# Kitchen scissors: product brief

**Who and why**
- Home cooks want one tool for herbs, packets, string, fish and poultry.
- The same tool should crack nuts and loosen tight screw caps.
- We plan 200,000 pairs a year.

**Cutting**
- At least 60 mm of working edge.
- Slippery food must not slide forward out of the cut.
- The blades open to at least 90 degrees.
- The force at the tips is at least 0.8 times the hand force.

**Nuts and caps**
- Grip a standard 28 mm bottle cap and nuts up to 35 mm.
- Press on them with at least 1.5 times the hand force.

**In the hand**
- Thumb opening at least 40 x 20 mm; opening for three fingers at least 50 x 16 mm.
- The scissors stay at any opening they are set to.
- Moving them empty takes no more than 10 N at the loops.
- The action needs no retightening by the user.

**Size and mass**
- Closed, they fit in 240 x 90 x 16 mm, for the drawer and the pack.
- No more than 90 g.

**Strength and safety**
- A full squeeze of 250 N breaks nothing, whether on the work or fully closed.
- No small part comes off at a pull under 50 N.

**Environment**
- Dishwasher after every use: 70 °C water and detergent.
- Every material suits food contact (EC 1935/2004).

**Open**
- Processes and suppliers are the designer's choice.

# The design

## What the hand asks of the tool

The full squeeze is 250 N. It has its longest lever in the finger loop, where the hand pulls about 94 mm behind the pivot. Three cases follow:

- Cutting at the heel of the edge, 24 mm from the pivot, loads the pivot and the steel behind it.
- Squeezing with the blades closed loads the stop and the loops.
- Cracking a nut loads the jaws and the shanks.

## Sharing the length between edge, jaws and loops

**1. The pivot sits 90 mm from the tips and 125 mm from the rear.** The thumb works about 85 mm behind the pivot, so the tips get 85/90 = 0.94 of its force. Spending the whole 240 mm on blade would put the tips 115 mm out and leave 0.74, which misses the target.

**2. The nut jaws lie between the shanks, behind the pivot.** Their teeth take up 23 mm. Cut into the blades, they would leave about 44 mm of the 67 mm edge. Behind the pivot they cost no edge, and the hand has leverage over them.

**3. Each jaw is a toothed steel arc of 29 mm radius.** It has six teeth at 4.7 mm pitch. The closed gap is about 10 mm. A 28 mm cap fits at about 23 degrees of opening and a 35 mm nut at about 30. The nut then sits 49 mm behind the pivot, so it gets 85/49 = 1.7 times the hand force.

## One steel lever from tip to loop

**4. Blade, jaw and tang are one piece of 1.4 mm stainless 420, hardened to about 53 HRC.** The weakest section is the neck, 26 mm behind the pivot and about 9 mm deep. At 250 N it bears 250 x (94 − 26) / (1.4 x 9² / 6) = 900 MPa. Steel of this hardness breaks near 1,800 MPa. Strip of 1.0 mm would raise the stress to 1,260 MPa. Strip of 2 mm would add about 17 g and break the mass limit.

**5. The edge has two angles.** A 16 degree bevel makes the blade slim. A 55 degree facet, about 0.4 mm high at mid-blade, keeps the edge from folding on bone.

**6. Only one blade is serrated.** Its 28 notches, 0.2 mm deep at 2.2 mm pitch, are there to hold slippery food. The other edge stays plain.

**7. Each blade is bowed toward the other by 1.5 mm at the tip.** The edges then press where they cross, which is where they cut.

## Handles that cannot work loose

**8. The handles are moulded over the tangs.** Polypropylene is hard to glue, so a pushed-on handle would need pins or screws. Moulded on, the plastic plugs a 4 mm and a 6 mm hole in each tang. The tang forks at its end: a horn enters the outer rim and a tail runs along the inner bar past the stop.

**9. The resin is polypropylene with 30% glass.** I estimate up to about 70 MPa in the plastic at 250 N, roughly twice what plain polypropylene bears. Glass-filled nylon is stronger, but it takes up water in every wash and adds about 6 g.

**10. The handles are 9 mm thick at the shank and fall to 6 mm in the loops.** Steel splits the shank into layers of 4.5 and 3.1 mm. The loops are mostly solid plastic, and at 9 mm they would risk voids.

**11. Beside the pivot, a cheek covers only the outer face and the two narrow edges of its blade.** It stands back 0.2 mm from the sliding face, so steel runs on steel. No anchor hole lies under it, so the cheek can slide along the steel as it shrinks and does not curl the blade.

## A pivot that sets itself

**12. A disc spring presses the blades together.** With a plain rivet, 0.07 mm of error in length would either seize the joint or leave it slack. A screw would need setting by feel and could work loose. Here the rivet's shoulder seats on the plain blade, and its head stands 1.9 mm above that shoulder. The serrated blade takes 1.4 mm of this, leaving 0.5 mm for a spring 0.7 mm high when free. It presses with about 175 N and takes up wear. It goes flat after another 0.1 mm, which limits how far a hard cut can part the blades.

**13. The shank length is held to ±0.07 mm.** The gap then stays between 0.43 and 0.57 mm over a 1.4 mm blade, which keeps a 0.4 mm spring from being clamped flat. Only 0.03 mm is left for errors in the thickness of blade and spring, so limits for both must be set before release.

**14. The rivet is stainless 304 with a 3.5 mm tenon.** Cutting at the heel puts 250 x (94/24 + 1) = 1,230 N across it, or 128 MPa in shear. Annealed 304 shears near 300 MPa.

**15. Two equal caps close the pivot.** The rivet's head and a dished washer offer the same 11 mm rim at the same height, so one cap fits both sides. Each cap snaps on through a 14 mm window in its cheek.

## Where the stroke ends

**16. Closed, a peg on the finger handle lands on a pad on the thumb handle, 82 mm behind the pivot.** The edges still overlap by about 3 mm near the tips.

**17. Open, each blade's back meets the other handle's shoulder at 110 degrees.**

## Making 200,000 pairs a year

- **Blades:** pierced and blanked from strip, bowed, reamed, hardened, then ground. Both share one outline, with rounded corners and tooth roots for the punches and the quench. Only the pivot hole and the notches differ.
- **Handles:** injection moulded over the finished blades. The rims are widest at the middle plane, where the mould parts. The windows are drafted and go right through.
- **Rivet:** cold headed from wire, with the shank length formed in the die.
- **Washer:** dished, pierced and blanked from 304 strip.
- **Caps:** moulded in red polypropylene. A sleeve round the fingers draws back first, and the barbs then ride off the core on their ramps.
- **Bought:** disc spring DIN 2093 B 10 x 5.2 x 0.4, in stainless.

## Assembly

1. Mould each handle round its blade.
2. Cross the halves, bare faces together, with a drop of food-grade oil.
3. Lay the disc spring on the serrated blade and put the rivet through until its shoulder seats.
4. Put on the washer and spin the tenon over it.
5. Check the action and the cut; true the bow by hand where needed.
6. Press on both caps.

## Check against the brief

| Target | Verdict |
|---|---|
| Edge 60 mm | Met: 67 mm |
| Slippery food held | To be tested |
| Opening 90 degrees | Met: 110 |
| Tip force 0.8 | Met: 0.94 by levers |
| 28 mm cap, 35 mm nut, 1.5 times the force | Met: 1.7 at the largest nut |
| Thumb and finger openings | Met: 46 x 24 and 58 x 19 mm |
| Stays open; 10 N at most | To be tested: estimated 4 N oiled, up to 9 N dry |
| No retightening | To be tested |
| 240 x 90 x 16 mm | Met: 215 x 78 x 13.6 mm |
| 90 g | Met: 78 g |
| 250 N squeeze | To be tested: steel has margin, plastic has little; first the flats of peg and pad must be made larger and the weld lines round the loops worked out |
| 50 N pull on small parts | To be tested: caps estimated to hold about 70 N |
| Dishwasher, food contact | To be tested |
| 200,000 a year | Not shown yet: stamping, heading and moulding suit the number, but moulding cycles and the time for trueing must be worked out |

Weak spots I accept, but for the peg and the unsealed joint, which stay open:

- The peg's flat end is only 2.6 mm across. At 250 N it bears 250 x 94/81.7 = 288 N, or 54 MPa, which is high for this resin. The flats of peg and pad must both be made larger.
- The barbs have no square ledge, because one would not strip from the mould.
- Play at the pivot is 0.1 mm nominal and may reach 0.2 mm at the ends of the tolerances.
- Closed, the bowed blades touch at the pivot and tips and stand 0.3 to 0.4 mm apart between.
- Trueing the bow is handwork.
- The joint is not sealed. It drains when the scissors are left open. Whether a wash clears fish and poultry juices from it and from under the caps needs a trial; if not, the caps need drain holes.

design.py (build123d, millimetres) builds the pieces and their assembly, and ends with product, the parts list, where each made piece names the folder of its shop programs. Its other words: bodies: what moves as one, the first standing still; joins: how the copies of a body hold; joints: a tree, each at 0 in the pose drawn; holds_by: the pair that keeps a setting, or hand, or load; lifted: off the floor for this move; stops: copies that meet at the end of a range; order: each copy with the way it comes from, and how far; show: about six seconds of the product at work; set: formed after fitting; yearly: how many are made in a year; spec: the ratings, loads, sizes and flows of such a product; tolerances: datums, sizes and fits that matter, by piece.

FILE: design.py
"""Kitchen scissors: two steel blades with moulded-on handles, a shouldered rivet, a disc spring, a washer and two caps.

Each half is built about the pivot, tip toward +x, loop toward -y, the blade's inner face on z = 0.
The finger half is then turned over.
"""
from functools import cache
from math import atan, cos, degrees, pi, radians, sin, tan

from build123d import *


# Blade blank, the same for both halves but for the pivot hole
BLADE_T = 1.4  # ground from 1.52 strip
BLADE_HALF = 10.3
BACK = [(24, BLADE_HALF), (60, 7.9), (88.5, 1.9)]
TIP = (90, 0)
EDGE = [(22, -9.9), (55, -6.6), (88.5, -1.7)]
HEEL = (17.5, -BLADE_HALF)
# The tang forks at its end: a horn runs into the loop's outer rim and a tail along its inner bar to the stop
TANG_BACK = [(-17, -BLADE_HALF), (-22, -12), (-32, -13.8), (-42, -18), (-52, -23.3), (-62.4, -29.4), (-63.6, -27.5)]
TANG_FORK = [(-56.5, -23), (-57, -14), (-62, -8.8)]
TANG_TAIL = [(-86, -8), (-86, -5.5), (-62, -4.2), (-58, -5.5)]
TANG_NECK = [(-26, -4), (-14, 5), (10, BLADE_HALF)]  # under the cheek
CORNER_R, ROOT_FILLET = 1, 3  # the larger radius eases the neck and the fork
PIVOT_D, TENON_D = 5, 3.5  # reamed: the serrated blade turns on the rivet's shank, the plain one is fast on its tenon
# The plastic keys through the tang only where it lies on both faces. The cheek just clasps the blade's edges,
# so that it slides along the steel as it shrinks and does not curl the blade outward
ANCHORS = [(-41.5, -11.6, 4), (-51, -14.7, 6)]  # (x, y, d)
# Free, each blade is bowed toward the other from just ahead of the cheek, by 1.5 at the tip, so that the edges press only where they cross
BOW = [(20, 0.6), (42, 0.6), (64, 0.6)]  # (x, degrees); drawn flat, as it sits closed

# Jaw: teeth on an arc; opened by 23 degrees the pair takes a 28 mm bottle cap
JAW_X, JAW_HALF_GAP, JAW_R = -44.3, 4.7, 29
TEETH, TOOTH_FIRST, TOOTH_STEP, TOOTH_DEPTH = 6, -21, 9.3, 1.8

# Ground faces: a wide flat bevel, a steep cutting edge, and serrations in that
BEVEL_ANGLE, EDGE_ANGLE = 16, 55
BEVEL_LINE, BEVEL_RUN_OUT, EDGE_RUN_OUT = [(36, -4.9), (93, 1.4)], (14, -13), (14, -12.8)
SERRATIONS, SERRATION_START, SERRATION_PITCH = 28, 2.8, 2.2
SERRATION_R, SERRATION_DEPTH = 0.4, 0.2

# Handles: outlines as (x, y, width of the rounded edge)
HANDLE_T = 9
# The loops are solid and smooth on both faces; toward the rear they thin to what moulds without voids
LOOP_T, THIN_FROM, THIN_TO = 6, -62, -92
CROWN = [0, 22, 44, 64, 82]  # degrees round the quarter ellipse of an edge
CHEEK_CORNER_R = 1.5
JAW_SIDE = [(-57, -4.7, 1.2), (-44, -7.3, 1.2), (-32, -5.3, 1.2), (-24.5, 0, 0.8)]
SLANT = [JAW_SIDE[-1], (-9.7, 12.8, 0.8)]
CHEEK_SIDE = [SLANT[-1], (2, 12.3, 1.2), (13.6, 12.3, 1.2)]
NOSE = [CHEEK_SIDE[-1], (17.2, 0, 1.2), (13.6, -12.3, 1.2)]
SHANK = [NOSE[-1], (2, -12.3, 1.2), (-12, -12.9, 1.3), (-26, -14.7, 1.6), (-40, -19, 2)]
THUMB_RIM = [(-52, -25.9, 2.4), (-64, -33.7, 2.5), (-76, -38.9, 2.5), (-88, -40.6, 2.5), (-100, -39, 2.5), (-111, -32.6, 2.7),
             (-115.9, -21.6, 2.8), (-111, -10.5, 2.7), (-100, -4.6, 2.5), (-88, -3, 2.5), (-75, -2.7, 2.3), (-62.5, -2.4, 1.6)]
FINGER_RIM = [(-52, -25.2, 2.1), (-64, -31.8, 1.9), (-78, -35.9, 2.5), (-92, -37.2, 2.5), (-108, -34.8, 2.5), (-121.5, -27.1, 2.7),
              (-125.4, -17.5, 2.8), (-121, -8.4, 2.7), (-112, -3.8, 2.5), (-100, -2.9, 2.5), (-80, -1.9, 2.3), (-62, -1.8, 1.6)]
THUMB_EYE = [(-107.8, -22.8, 4), (-104, -29.8, 3.4), (-96, -33.7, 2.6), (-86, -34.6, 2.5), (-73, -31.8, 2.5), (-64, -26.3, 2.8),
             (-61.3, -20, 3), (-64, -14.5, 3), (-72, -11, 2.8), (-84, -10.3, 2.8), (-96, -11.8, 3), (-104, -16.1, 3.8)]
FINGER_EYE = [(-117.3, -19.5, 3.6), (-113.6, -25.6, 3), (-104, -29.9, 2.5), (-92, -31.4, 2.5), (-80, -30.5, 2.5), (-68, -27, 2.3),
              (-61.3, -23.3, 1.6), (-59, -17.5, 2.5), (-62.5, -11.4, 2.8), (-68, -10.4, 2.6), (-80, -11.9, 2.6), (-94, -12.7, 2.6),
              (-104, -12.1, 2.6), (-111, -11.8, 2.8), (-115.7, -14.4, 3.3)]
SHOULDER_X, SHOULDER_ANGLE = -27, 44
RELIEF = 0.2  # the cheek stands back from the blade's inner face
DRAFT = 2
STOP_X, STOP_Y = -81.7, -1
PEG_D, PEG_R, PAD_L, PAD_SLOPE, PAD_R = 4.8, 1.1, 9.6, 20, 0.8
PEG_L, PAD_T, PAD_ROOT = 6, 4.4, 3.5
OPENING = 110  # until the back of each blade meets the other handle's shoulder

# Pivot: all steel, in a window through each cheek. The rivet's shoulder seats on the plain blade, and its tenon is spun over
# the dished washer; the length of its shank leaves a fixed gap under the head, in which a disc spring holds the blades together
WINDOW_D = 14
SPRING_ID, SPRING_D, SPRING_T, SPRING_FREE = 5.2, 10, 0.4, 0.7  # DIN 2093 B 10
SPRING_GAP = 0.5  # the spring then presses with 175 N, and lets the blades part by 0.1 at most
SHANK_BAND = 0.07  # plus or minus on the shank's length, so that riveting never clamps the spring flat
SHANK_D, TENON_PLAY, TENON_LEAD = PIVOT_D - 0.1, 0.05, 0.3
RIM_D, RIM_T, RIM_Z = 11, 0.76, 2.6  # of the head and of the dished washer alike; a cap snaps over each
HEAD_CROWN, HEAD_R, TAIL_D, TAIL_H = 0.5, 0.4, 5, 0.9
WASHER_ID, DISH_D = TENON_D + 0.1, 6.5

# Cap: a shell with a ring of fingers; the barb of each has a ramp that draws the cap down on the cheek
CAP_D, CAP_EDGE_R = 18, 1.1
CAP_H, CAP_RIM_H, CAP_WALL, ROOT_R = 2.3, 1.3, 1.1, 0.3
FINGERS, FINGER_T, FINGER_TAPER, FINGER_PLAY, SLIT_W = 8, 0.8, 0.1, 0.05, 1
BARB, BARB_LAND, BARB_LEAD, BARB_DRAW = 0.4, 0.15, 0.5, 0.1  # the ramp is drawn into the rim by BARB_DRAW

FACE_Z = HANDLE_T / 2
HEAD_Z = BLADE_T + SPRING_GAP
DISH_H = RIM_Z - BLADE_T


def jaw_teeth():
    """Tips and roots of the jaw, from the rear."""
    centre = Vector(JAW_X, JAW_R - JAW_HALF_GAP)
    return [centre + Vector(0, -JAW_R - k % 2 * TOOTH_DEPTH).rotate(Axis.Z, TOOTH_FIRST + k * TOOTH_STEP / 2) for k in range(2 * TEETH - 1)]


@cache
def blank(pivot_d):
    """The stamped outline with its holes."""
    with BuildSketch() as flat:
        with BuildLine():
            corners = [HEEL, *TANG_BACK, *TANG_FORK, *TANG_TAIL, *jaw_teeth(), *TANG_NECK]
            roots = [*TANG_FORK, *TANG_NECK]
            FilletPolyline(EDGE[0], *corners, BACK[0], radius=[ROOT_FILLET if any(p is q for q in roots) else CORNER_R for p in corners])
            ThreePointArc(*BACK)
            ThreePointArc(BACK[-1], TIP, EDGE[-1])
            ThreePointArc(*EDGE)
        make_face()
        for x, y, d in [(0, 0, pivot_d), *ANCHORS]:
            with Locations((x, y)):
                Circle(d / 2, mode=Mode.SUBTRACT)
    return flat.sketch


def run_out(edge, start):
    """The arc on which the wheel comes in from start to the heel of an edge."""
    return ThreePointArc(start, TangentArc(edge @ 0, start, tangent=-(edge % 0)) @ 0.5, edge @ 0)


def bevels():
    """Each bevel as (line on the inner face from which it rises, angle); both run out ahead of the cheek."""
    drop = Vector(0, -BLADE_T / tan(radians(BEVEL_ANGLE)))
    line = Line(*(Vector(p) + drop for p in BEVEL_LINE))
    arc = ThreePointArc(*EDGE)
    wide = [run_out(line, Vector(BEVEL_RUN_OUT) + drop), line]
    steep = [run_out(arc, EDGE_RUN_OUT), arc, Line(arc @ 1, arc @ 1 + (arc % 1) * 4)]
    return [(Wire(wide), BEVEL_ANGLE), (Wire(steep), EDGE_ANGLE)]


def serration_centres():
    edge = Edge.make_three_point_arc(*EDGE)
    places = [(SERRATION_START + k * SERRATION_PITCH) / edge.length for k in range(SERRATIONS)]
    return [edge @ u + (edge % u).rotate(Axis.Z, -90) * (SERRATION_R - SERRATION_DEPTH) for u in places]


def ground_blade(pivot_d):
    with BuildPart() as blade:
        extrude(blank(pivot_d), BLADE_T)
        for path, angle in bevels():
            run = BLADE_T / tan(radians(angle))
            with BuildSketch(Plane(path @ 0, x_dir=(path % 0).rotate(Axis.Z, 90), z_dir=path % 0)):
                Polygon((-run, -BLADE_T), (2 * run, 2 * BLADE_T), (-run, 2 * BLADE_T), align=None)
            sweep(path=path, mode=Mode.SUBTRACT)
    return blade.part


@cache
def make_plain_blade():
    return ground_blade(TENON_D)


@cache
def make_serrated_blade():
    flare = BLADE_T / tan(radians(EDGE_ANGLE))
    with BuildPart() as blade:
        add(ground_blade(PIVOT_D))
        with Locations(*serration_centres()):
            Cone(SERRATION_R, SERRATION_R + flare, BLADE_T, align=(Align.CENTER, Align.CENTER, Align.MIN), mode=Mode.SUBTRACT)
    return blade.part


def crown():
    """Levels through a handle, as (z, share of the edge's rounding)."""
    top = radians(CROWN[-1])
    half = [(FACE_Z * sin(radians(a)) / sin(top), (1 - cos(radians(a))) / (1 - cos(top))) for a in CROWN]
    return [(-z, share) for z, share in half[:0:-1]] + half


def drawn_in(ring, share):
    """Where each point of an outline lies when it is moved into the plastic, on its right, by that share of its rounding."""
    points, moved = [Vector(p[:2]) for p in ring], {}
    for k, p in enumerate(points):
        a, b = (p - points[k - 1]).normalized(), (points[(k + 1) % len(ring)] - p).normalized()
        moved[ring[k]] = p + (a + b).rotate(Axis.Z, -90) / (1 + a.dot(b)) * share * ring[k][2]
    return moved


@cache
def lap():
    """The room in which the other half crosses: ahead of the shoulder, with a flat where its blade stops."""
    with BuildPart() as room:
        with BuildSketch(Plane.XY.offset(RELIEF)):
            with Locations(Location((SHOULDER_X, 0), 90 - SHOULDER_ANGLE)):
                Rectangle(60, 80, align=(Align.MIN, Align.CENTER))
            Rectangle(30, 2 * BLADE_HALF, rotation=-OPENING, align=(Align.MIN, Align.CENTER))
        extrude(amount=-HANDLE_T, taper=-DRAFT)
    return room.part


def peg():
    """Round, with a flat end that bears on the pad."""
    with BuildPart() as stop:
        with BuildSketch(Plane.XZ.offset(STOP_Y)):
            with Locations((STOP_X, 0)):
                Circle(PEG_D / 2)
        extrude(amount=PEG_L)
        fillet(stop.faces().sort_by(Axis.Y)[-1].edges(), PEG_R)
    return stop.part


def pad():
    with BuildPart() as stop:
        for depth in (0, PAD_ROOT):
            with BuildSketch(Plane.XZ.offset(depth - STOP_Y)):
                with Locations((STOP_X, 0)):
                    RectangleRounded(PAD_L + 2 * depth * tan(radians(PAD_SLOPE)), PAD_T + 2 * depth * tan(radians(DRAFT)), 1.5)
        loft()
        fillet(stop.faces().sort_by(Axis.Y)[-1].edges(), PAD_R)
    return stop.part


def thinned(edge, steps=48):
    """An edge of a level, drawn toward the middle plane where it runs round the loop."""
    if edge.bounding_box().min.X > THIN_FROM:
        return edge
    points = edge.positions([k / steps for k in range(steps + 1 - edge.is_closed)])
    for p in points:
        way = min(max((p.X - THIN_FROM) / (THIN_TO - THIN_FROM), 0), 1)
        p.Z *= 1 - (1 - LOOP_T / HANDLE_T) * sin(way * pi / 2) ** 2
    return Edge.make_spline(points, periodic=edge.is_closed, parameters=list(range(steps + 1)))


def level(rim, eye, z, share):
    """Outline and eye of a handle at one level of its rounded edge."""
    runs = [SHANK + rim, rim[-1:] + JAW_SIDE, SLANT, CHEEK_SIDE, NOSE]
    at = drawn_in([p for run in runs for p in run[:-1]], share)
    with BuildSketch(Plane.XY.offset(z)) as plan:
        with BuildLine():
            for run in runs:
                Spline(*(at[p] for p in run))
        make_face()
        fillet(plan.vertices().sort_by(Axis.X)[-2:], CHEEK_CORNER_R)
        with BuildLine():
            Spline(*drawn_in(eye, share).values(), periodic=True)
        make_face(mode=Mode.SUBTRACT)
    return [Wire([thinned(edge) for edge in ring.edges()]) for ring in plan.sketch.wires().sort_by(SortBy.LENGTH, reverse=True)]


def side_face(outline, eye):
    """Spans the outermost level: flat on cheek and shank, falling toward the loop."""
    flat = [(x, y, outline.vertices().sort_by(Axis.X)[-1].Z) for x, y, _ in [(0, 0, 0), *ANCHORS]]
    return Face.make_surface(outline, flat + eye.positions([k / 24 for k in range(24)]), [eye])


def moulding(rim, eye, stop):
    """Loop, shank and cheek, before the blade takes its room."""
    levels = [level(rim, eye, z, share) for z, share in crown()]
    walls = [face for rings in zip(*levels) for face in Shell.make_loft(rings).faces()]
    with BuildPart() as body:
        add(Solid(Shell([side_face(*levels[0]), *walls, side_face(*levels[-1])])))
        add(stop)
        add(lap(), mode=Mode.SUBTRACT)
        with BuildSketch():
            Circle(WINDOW_D / 2)
        extrude(amount=HANDLE_T, taper=-DRAFT, mode=Mode.SUBTRACT)
    return body.part


def thumb_moulding():
    return moulding(THUMB_RIM, THUMB_EYE, pad())


def finger_moulding():
    return moulding(FINGER_RIM, FINGER_EYE, peg())


def make_thumb_handle():
    with BuildPart() as handle:
        add(thumb_moulding())
        add(make_serrated_blade(), mode=Mode.SUBTRACT)
    return handle.part


def make_finger_handle():
    with BuildPart() as handle:
        add(finger_moulding())
        add(make_plain_blade(), mode=Mode.SUBTRACT)
    return handle.part


def make_rivet(spun=True):
    """Solid, with its shoulder on z = 0; spun over, the tenon swells in the plain blade and clamps it against the shoulder."""
    shank, rim, top = SHANK_D / 2, RIM_D / 2, RIM_Z + RIM_T
    grip, hanging = BLADE_T + RIM_T, (Align.CENTER, Align.CENTER, Align.MAX)
    with BuildPart() as rivet:
        with BuildSketch(Plane.XZ) as half:
            Polygon((0, 0), (shank, 0), (shank, HEAD_Z), (rim - RIM_Z + HEAD_Z, HEAD_Z), (rim, RIM_Z), (rim, top),
                    (shank, top + HEAD_CROWN), (0, top + HEAD_CROWN), align=None)
            fillet(half.vertices().sort_by_distance((rim, top))[0], HEAD_R)
        revolve(axis=Axis.Z)
        if spun:
            Cylinder(TENON_D / 2, grip, align=hanging)
            with Locations((0, 0, -grip)):
                Cylinder(TAIL_D / 2, TAIL_H, align=hanging)
            fillet(rivet.edges().sort_by(Axis.Z)[0], HEAD_R)
        else:
            d = TENON_D - TENON_PLAY
            Cylinder(d / 2, (TENON_D**2 * grip + TAIL_D**2 * TAIL_H) / d**2, align=hanging)
            chamfer(rivet.edges().sort_by(Axis.Z)[0], TENON_LEAD)
    return rivet.part


def make_washer():
    """Dished: its floor lies on the plain blade, and its rim stands clear for the cap's barbs."""
    underside = [(WASHER_ID / 2, 0), (DISH_D / 2, 0), (DISH_D / 2 + DISH_H, DISH_H), (RIM_D / 2, DISH_H)]
    with BuildPart() as washer:
        with BuildSketch(Plane.XZ):
            Polygon(*underside, *[(r, z + RIM_T) for r, z in underside[::-1]], align=None)
        revolve(axis=Axis.Z)
    return washer.part


def make_disc_spring():
    """As fitted: its rim on the serrated blade, its bore's edge under the rivet's head."""
    with BuildPart() as spring:
        with BuildSketch(Plane.XZ):
            Polygon((SPRING_D / 2, 0), (SPRING_D / 2, SPRING_T), (SPRING_ID / 2, SPRING_GAP), (SPRING_ID / 2, SPRING_GAP - SPRING_T), align=None)
        revolve(axis=Axis.Z)
    return spring.part


def cap_skirt():
    """Section of a finger as (r, z), from its root in the dome down the inside and up the outside; both faces of the barb slope."""
    bore, crest = RIM_D / 2 + FINGER_PLAY, RIM_D / 2 - BARB
    catch = RIM_Z - FACE_Z + BARB_DRAW - BARB
    foot = catch - BARB_LAND - BARB_LEAD
    return [(bore, CAP_RIM_H), (bore, catch + bore - crest), (crest, catch), (crest, catch - BARB_LAND), (bore, foot),
            (bore + FINGER_T - FINGER_TAPER, foot), (bore + FINGER_T, CAP_RIM_H)]


def make_cap():
    rim, skirt = CAP_D / 2, cap_skirt()
    foot = min(z for _, z in skirt)
    with BuildPart() as cap:
        with BuildSketch(Plane.XZ):
            Polygon(*skirt, align=None)
        revolve(axis=Axis.Z)
        with BuildSketch(Plane.XY.offset(CAP_RIM_H)):
            with PolarLocations(RIM_D / 2, FINGERS):
                Rectangle(3 * FINGER_T, SLIT_W)
        extrude(amount=foot - CAP_RIM_H, taper=-DRAFT, mode=Mode.SUBTRACT)
        with BuildSketch(Plane.XZ) as half:
            hollow = (rim - CAP_WALL, CAP_RIM_H - CAP_WALL + ROOT_R)
            with BuildLine():
                TangentArc((0, CAP_H), (rim, CAP_RIM_H), tangent=(1, 0))
                Polyline((rim, CAP_RIM_H), (rim, 0), (rim - CAP_WALL, 0), hollow)
                TangentArc((0, CAP_H - CAP_WALL), hollow, tangent=(1, 0))
                Line((0, CAP_H - CAP_WALL), (0, CAP_H))
            make_face()
            fillet(half.vertices().sort_by_distance((rim, CAP_RIM_H))[0], CAP_EDGE_R)
            fillet(half.vertices().sort_by_distance(hollow)[0], ROOT_R)
        revolve(axis=Axis.Z)
        fillet(cap.edges(Select.NEW).filter_by(lambda root: root.length > 2 * FINGER_T), ROOT_R)
    return cap.part


LEAN = degrees(atan((CAP_H + (HANDLE_T - LOOP_T) / 2) / -min(FINGER_RIM)[0]))
UPPER = Pos(0, 0, FACE_Z + CAP_H) * Rot(0, -LEAN, 0)
LOWER = UPPER * Rot(180, 0, 0)

if __name__ == "__main__":
    cap = make_cap()
    assembly = Compound(children=[
        LOWER * make_plain_blade(),  # Plain blade-1
        LOWER * make_finger_handle(),  # Finger handle-1
        UPPER * make_serrated_blade(),  # Serrated blade-1
        UPPER * make_thumb_handle(),  # Thumb handle-1
        UPPER * make_rivet(),  # Rivet-1
        UPPER * Pos(0, 0, BLADE_T) * make_disc_spring(),  # Disc spring-1
        LOWER * Pos(0, 0, BLADE_T) * make_washer(),  # Washer-1
        UPPER * Pos(0, 0, FACE_Z) * cap,  # Cap-1
        LOWER * Pos(0, 0, FACE_Z) * cap,  # Cap-2
    ])

UP, DOWN = list(Plane(UPPER).z_dir), list(Plane(LOWER).z_dir)
SQUEEZE = 250  # N, a hand's full force
product = {
    "name": "Kitchen scissors",
    "yearly": 200000,
    "pieces": {
        "Plain blade": {"folder": "plain_blade", "material": "stainless steel 420", "finish": "stainless steel"},
        "Serrated blade": {"folder": "serrated_blade", "material": "stainless steel 420", "finish": "stainless steel"},
        "Finger handle": {"folder": "finger_handle", "material": "PP-GF30", "finish": "black plastic"},
        "Thumb handle": {"folder": "thumb_handle", "material": "PP-GF30", "finish": "black plastic"},
        "Rivet": {"folder": "rivet", "material": "stainless steel 304", "finish": "stainless steel", "set": True},
        "Washer": {"folder": "washer", "material": "stainless steel 304", "finish": "stainless steel"},
        "Disc spring": {"bought": f"disc spring DIN 2093 B {SPRING_D} x {SPRING_ID} x {SPRING_T}, free height {SPRING_FREE}",
                        "material": "stainless spring steel 301", "finish": "stainless steel"},
        "Cap": {"folder": "cap", "material": "PP", "finish": "#c81e24 plastic"},
    },
    "bodies": {"finger half": ["Plain blade-1", "Finger handle-1", "Rivet-1", "Disc spring-1", "Washer-1", "Cap-1", "Cap-2"],
               "thumb half": ["Serrated blade-1", "Thumb handle-1"]},
    "joins": [["Finger handle-1", "Plain blade-1", "overmould"], ["Thumb handle-1", "Serrated blade-1", "overmould"],
              ["Rivet-1", "Plain blade-1", "stake"], ["Rivet-1", "Washer-1", "stake"],
              ["Cap-1", "Rivet-1", "snap"], ["Cap-2", "Washer-1", "snap"]],
    "joints": [{"name": "open", "type": "hinge", "on": "finger half", "moves": "thumb half", "at": list(UPPER.position), "axis": UP,
                "range": [0, OPENING], "lifted": True, "holds_by": ["Disc spring-1", "Serrated blade-1"]}],
    "stops": [{"joint": "open", "at": 0, "between": ["Thumb handle-1", "Finger handle-1"]},
              {"joint": "open", "at": OPENING, "between": ["Serrated blade-1", "Finger handle-1"]},
              {"joint": "open", "at": OPENING, "between": ["Thumb handle-1", "Plain blade-1"]}],
    "order": [{"put": ["Plain blade-1"]}, {"put": ["Finger handle-1"], "from": [-1, 0, 0], "travel": 90},
              {"group": "thumb half", "steps": [{"put": ["Serrated blade-1"]}, {"put": ["Thumb handle-1"], "from": [-1, 0, 0], "travel": 90}]},
              {"put": ["@thumb half"], "from": UP, "travel": 20},
              {"put": ["Disc spring-1"], "from": UP, "travel": 10},
              {"put": ["Rivet-1"], "from": UP, "travel": 20},
              {"put": ["Washer-1"], "from": DOWN, "travel": 10},
              {"put": ["Cap-1"], "from": UP, "travel": 10},
              {"put": ["Cap-2"], "from": DOWN, "travel": 10}],
    "show": [{"move": {"open": 60}, "seconds": 1.5}, {"move": {"open": 0}, "seconds": 1.2},
             {"move": {"open": 35}, "seconds": 0.8}, {"move": {"open": 0}, "seconds": 0.8},
             {"move": {"open": 35}, "seconds": 0.8}, {"move": {"open": 0}, "seconds": 0.8}],
    # The shank's length is gauged from under the head to the shoulder
    "tolerances": {"Rivet": {"datums": [[SPRING_ID / 2 + 1, 0, HEAD_Z]], "features": [{"at": [(SHANK_D + TENON_D) / 4, 0, 0], "place": SHANK_BAND}]}},
    # The mass is with PP-GF30 at 1.13 g/cm3. The squeeze is given in each loop, on the thumb loop's outer rim, and against the work
    "spec": {"size": [215, 78, None], "grams": 78,
             "loads": [{"on": "Thumb handle-1", "newtons": SQUEEZE, "way": [0, 1, 0], "at": list((UPPER * Pos(*place[:2])).position)}
                       for place in (max(THUMB_EYE, key=lambda p: p[1]), min(THUMB_RIM, key=lambda p: p[1]))]
                      + [{"on": "Finger handle-1", "newtons": SQUEEZE, "way": [0, -1, 0], "at": list((LOWER * Pos(*FINGER_EYE[-4][:2])).position)},
                         {"joint": "open", "newtons": SQUEEZE}]},
}
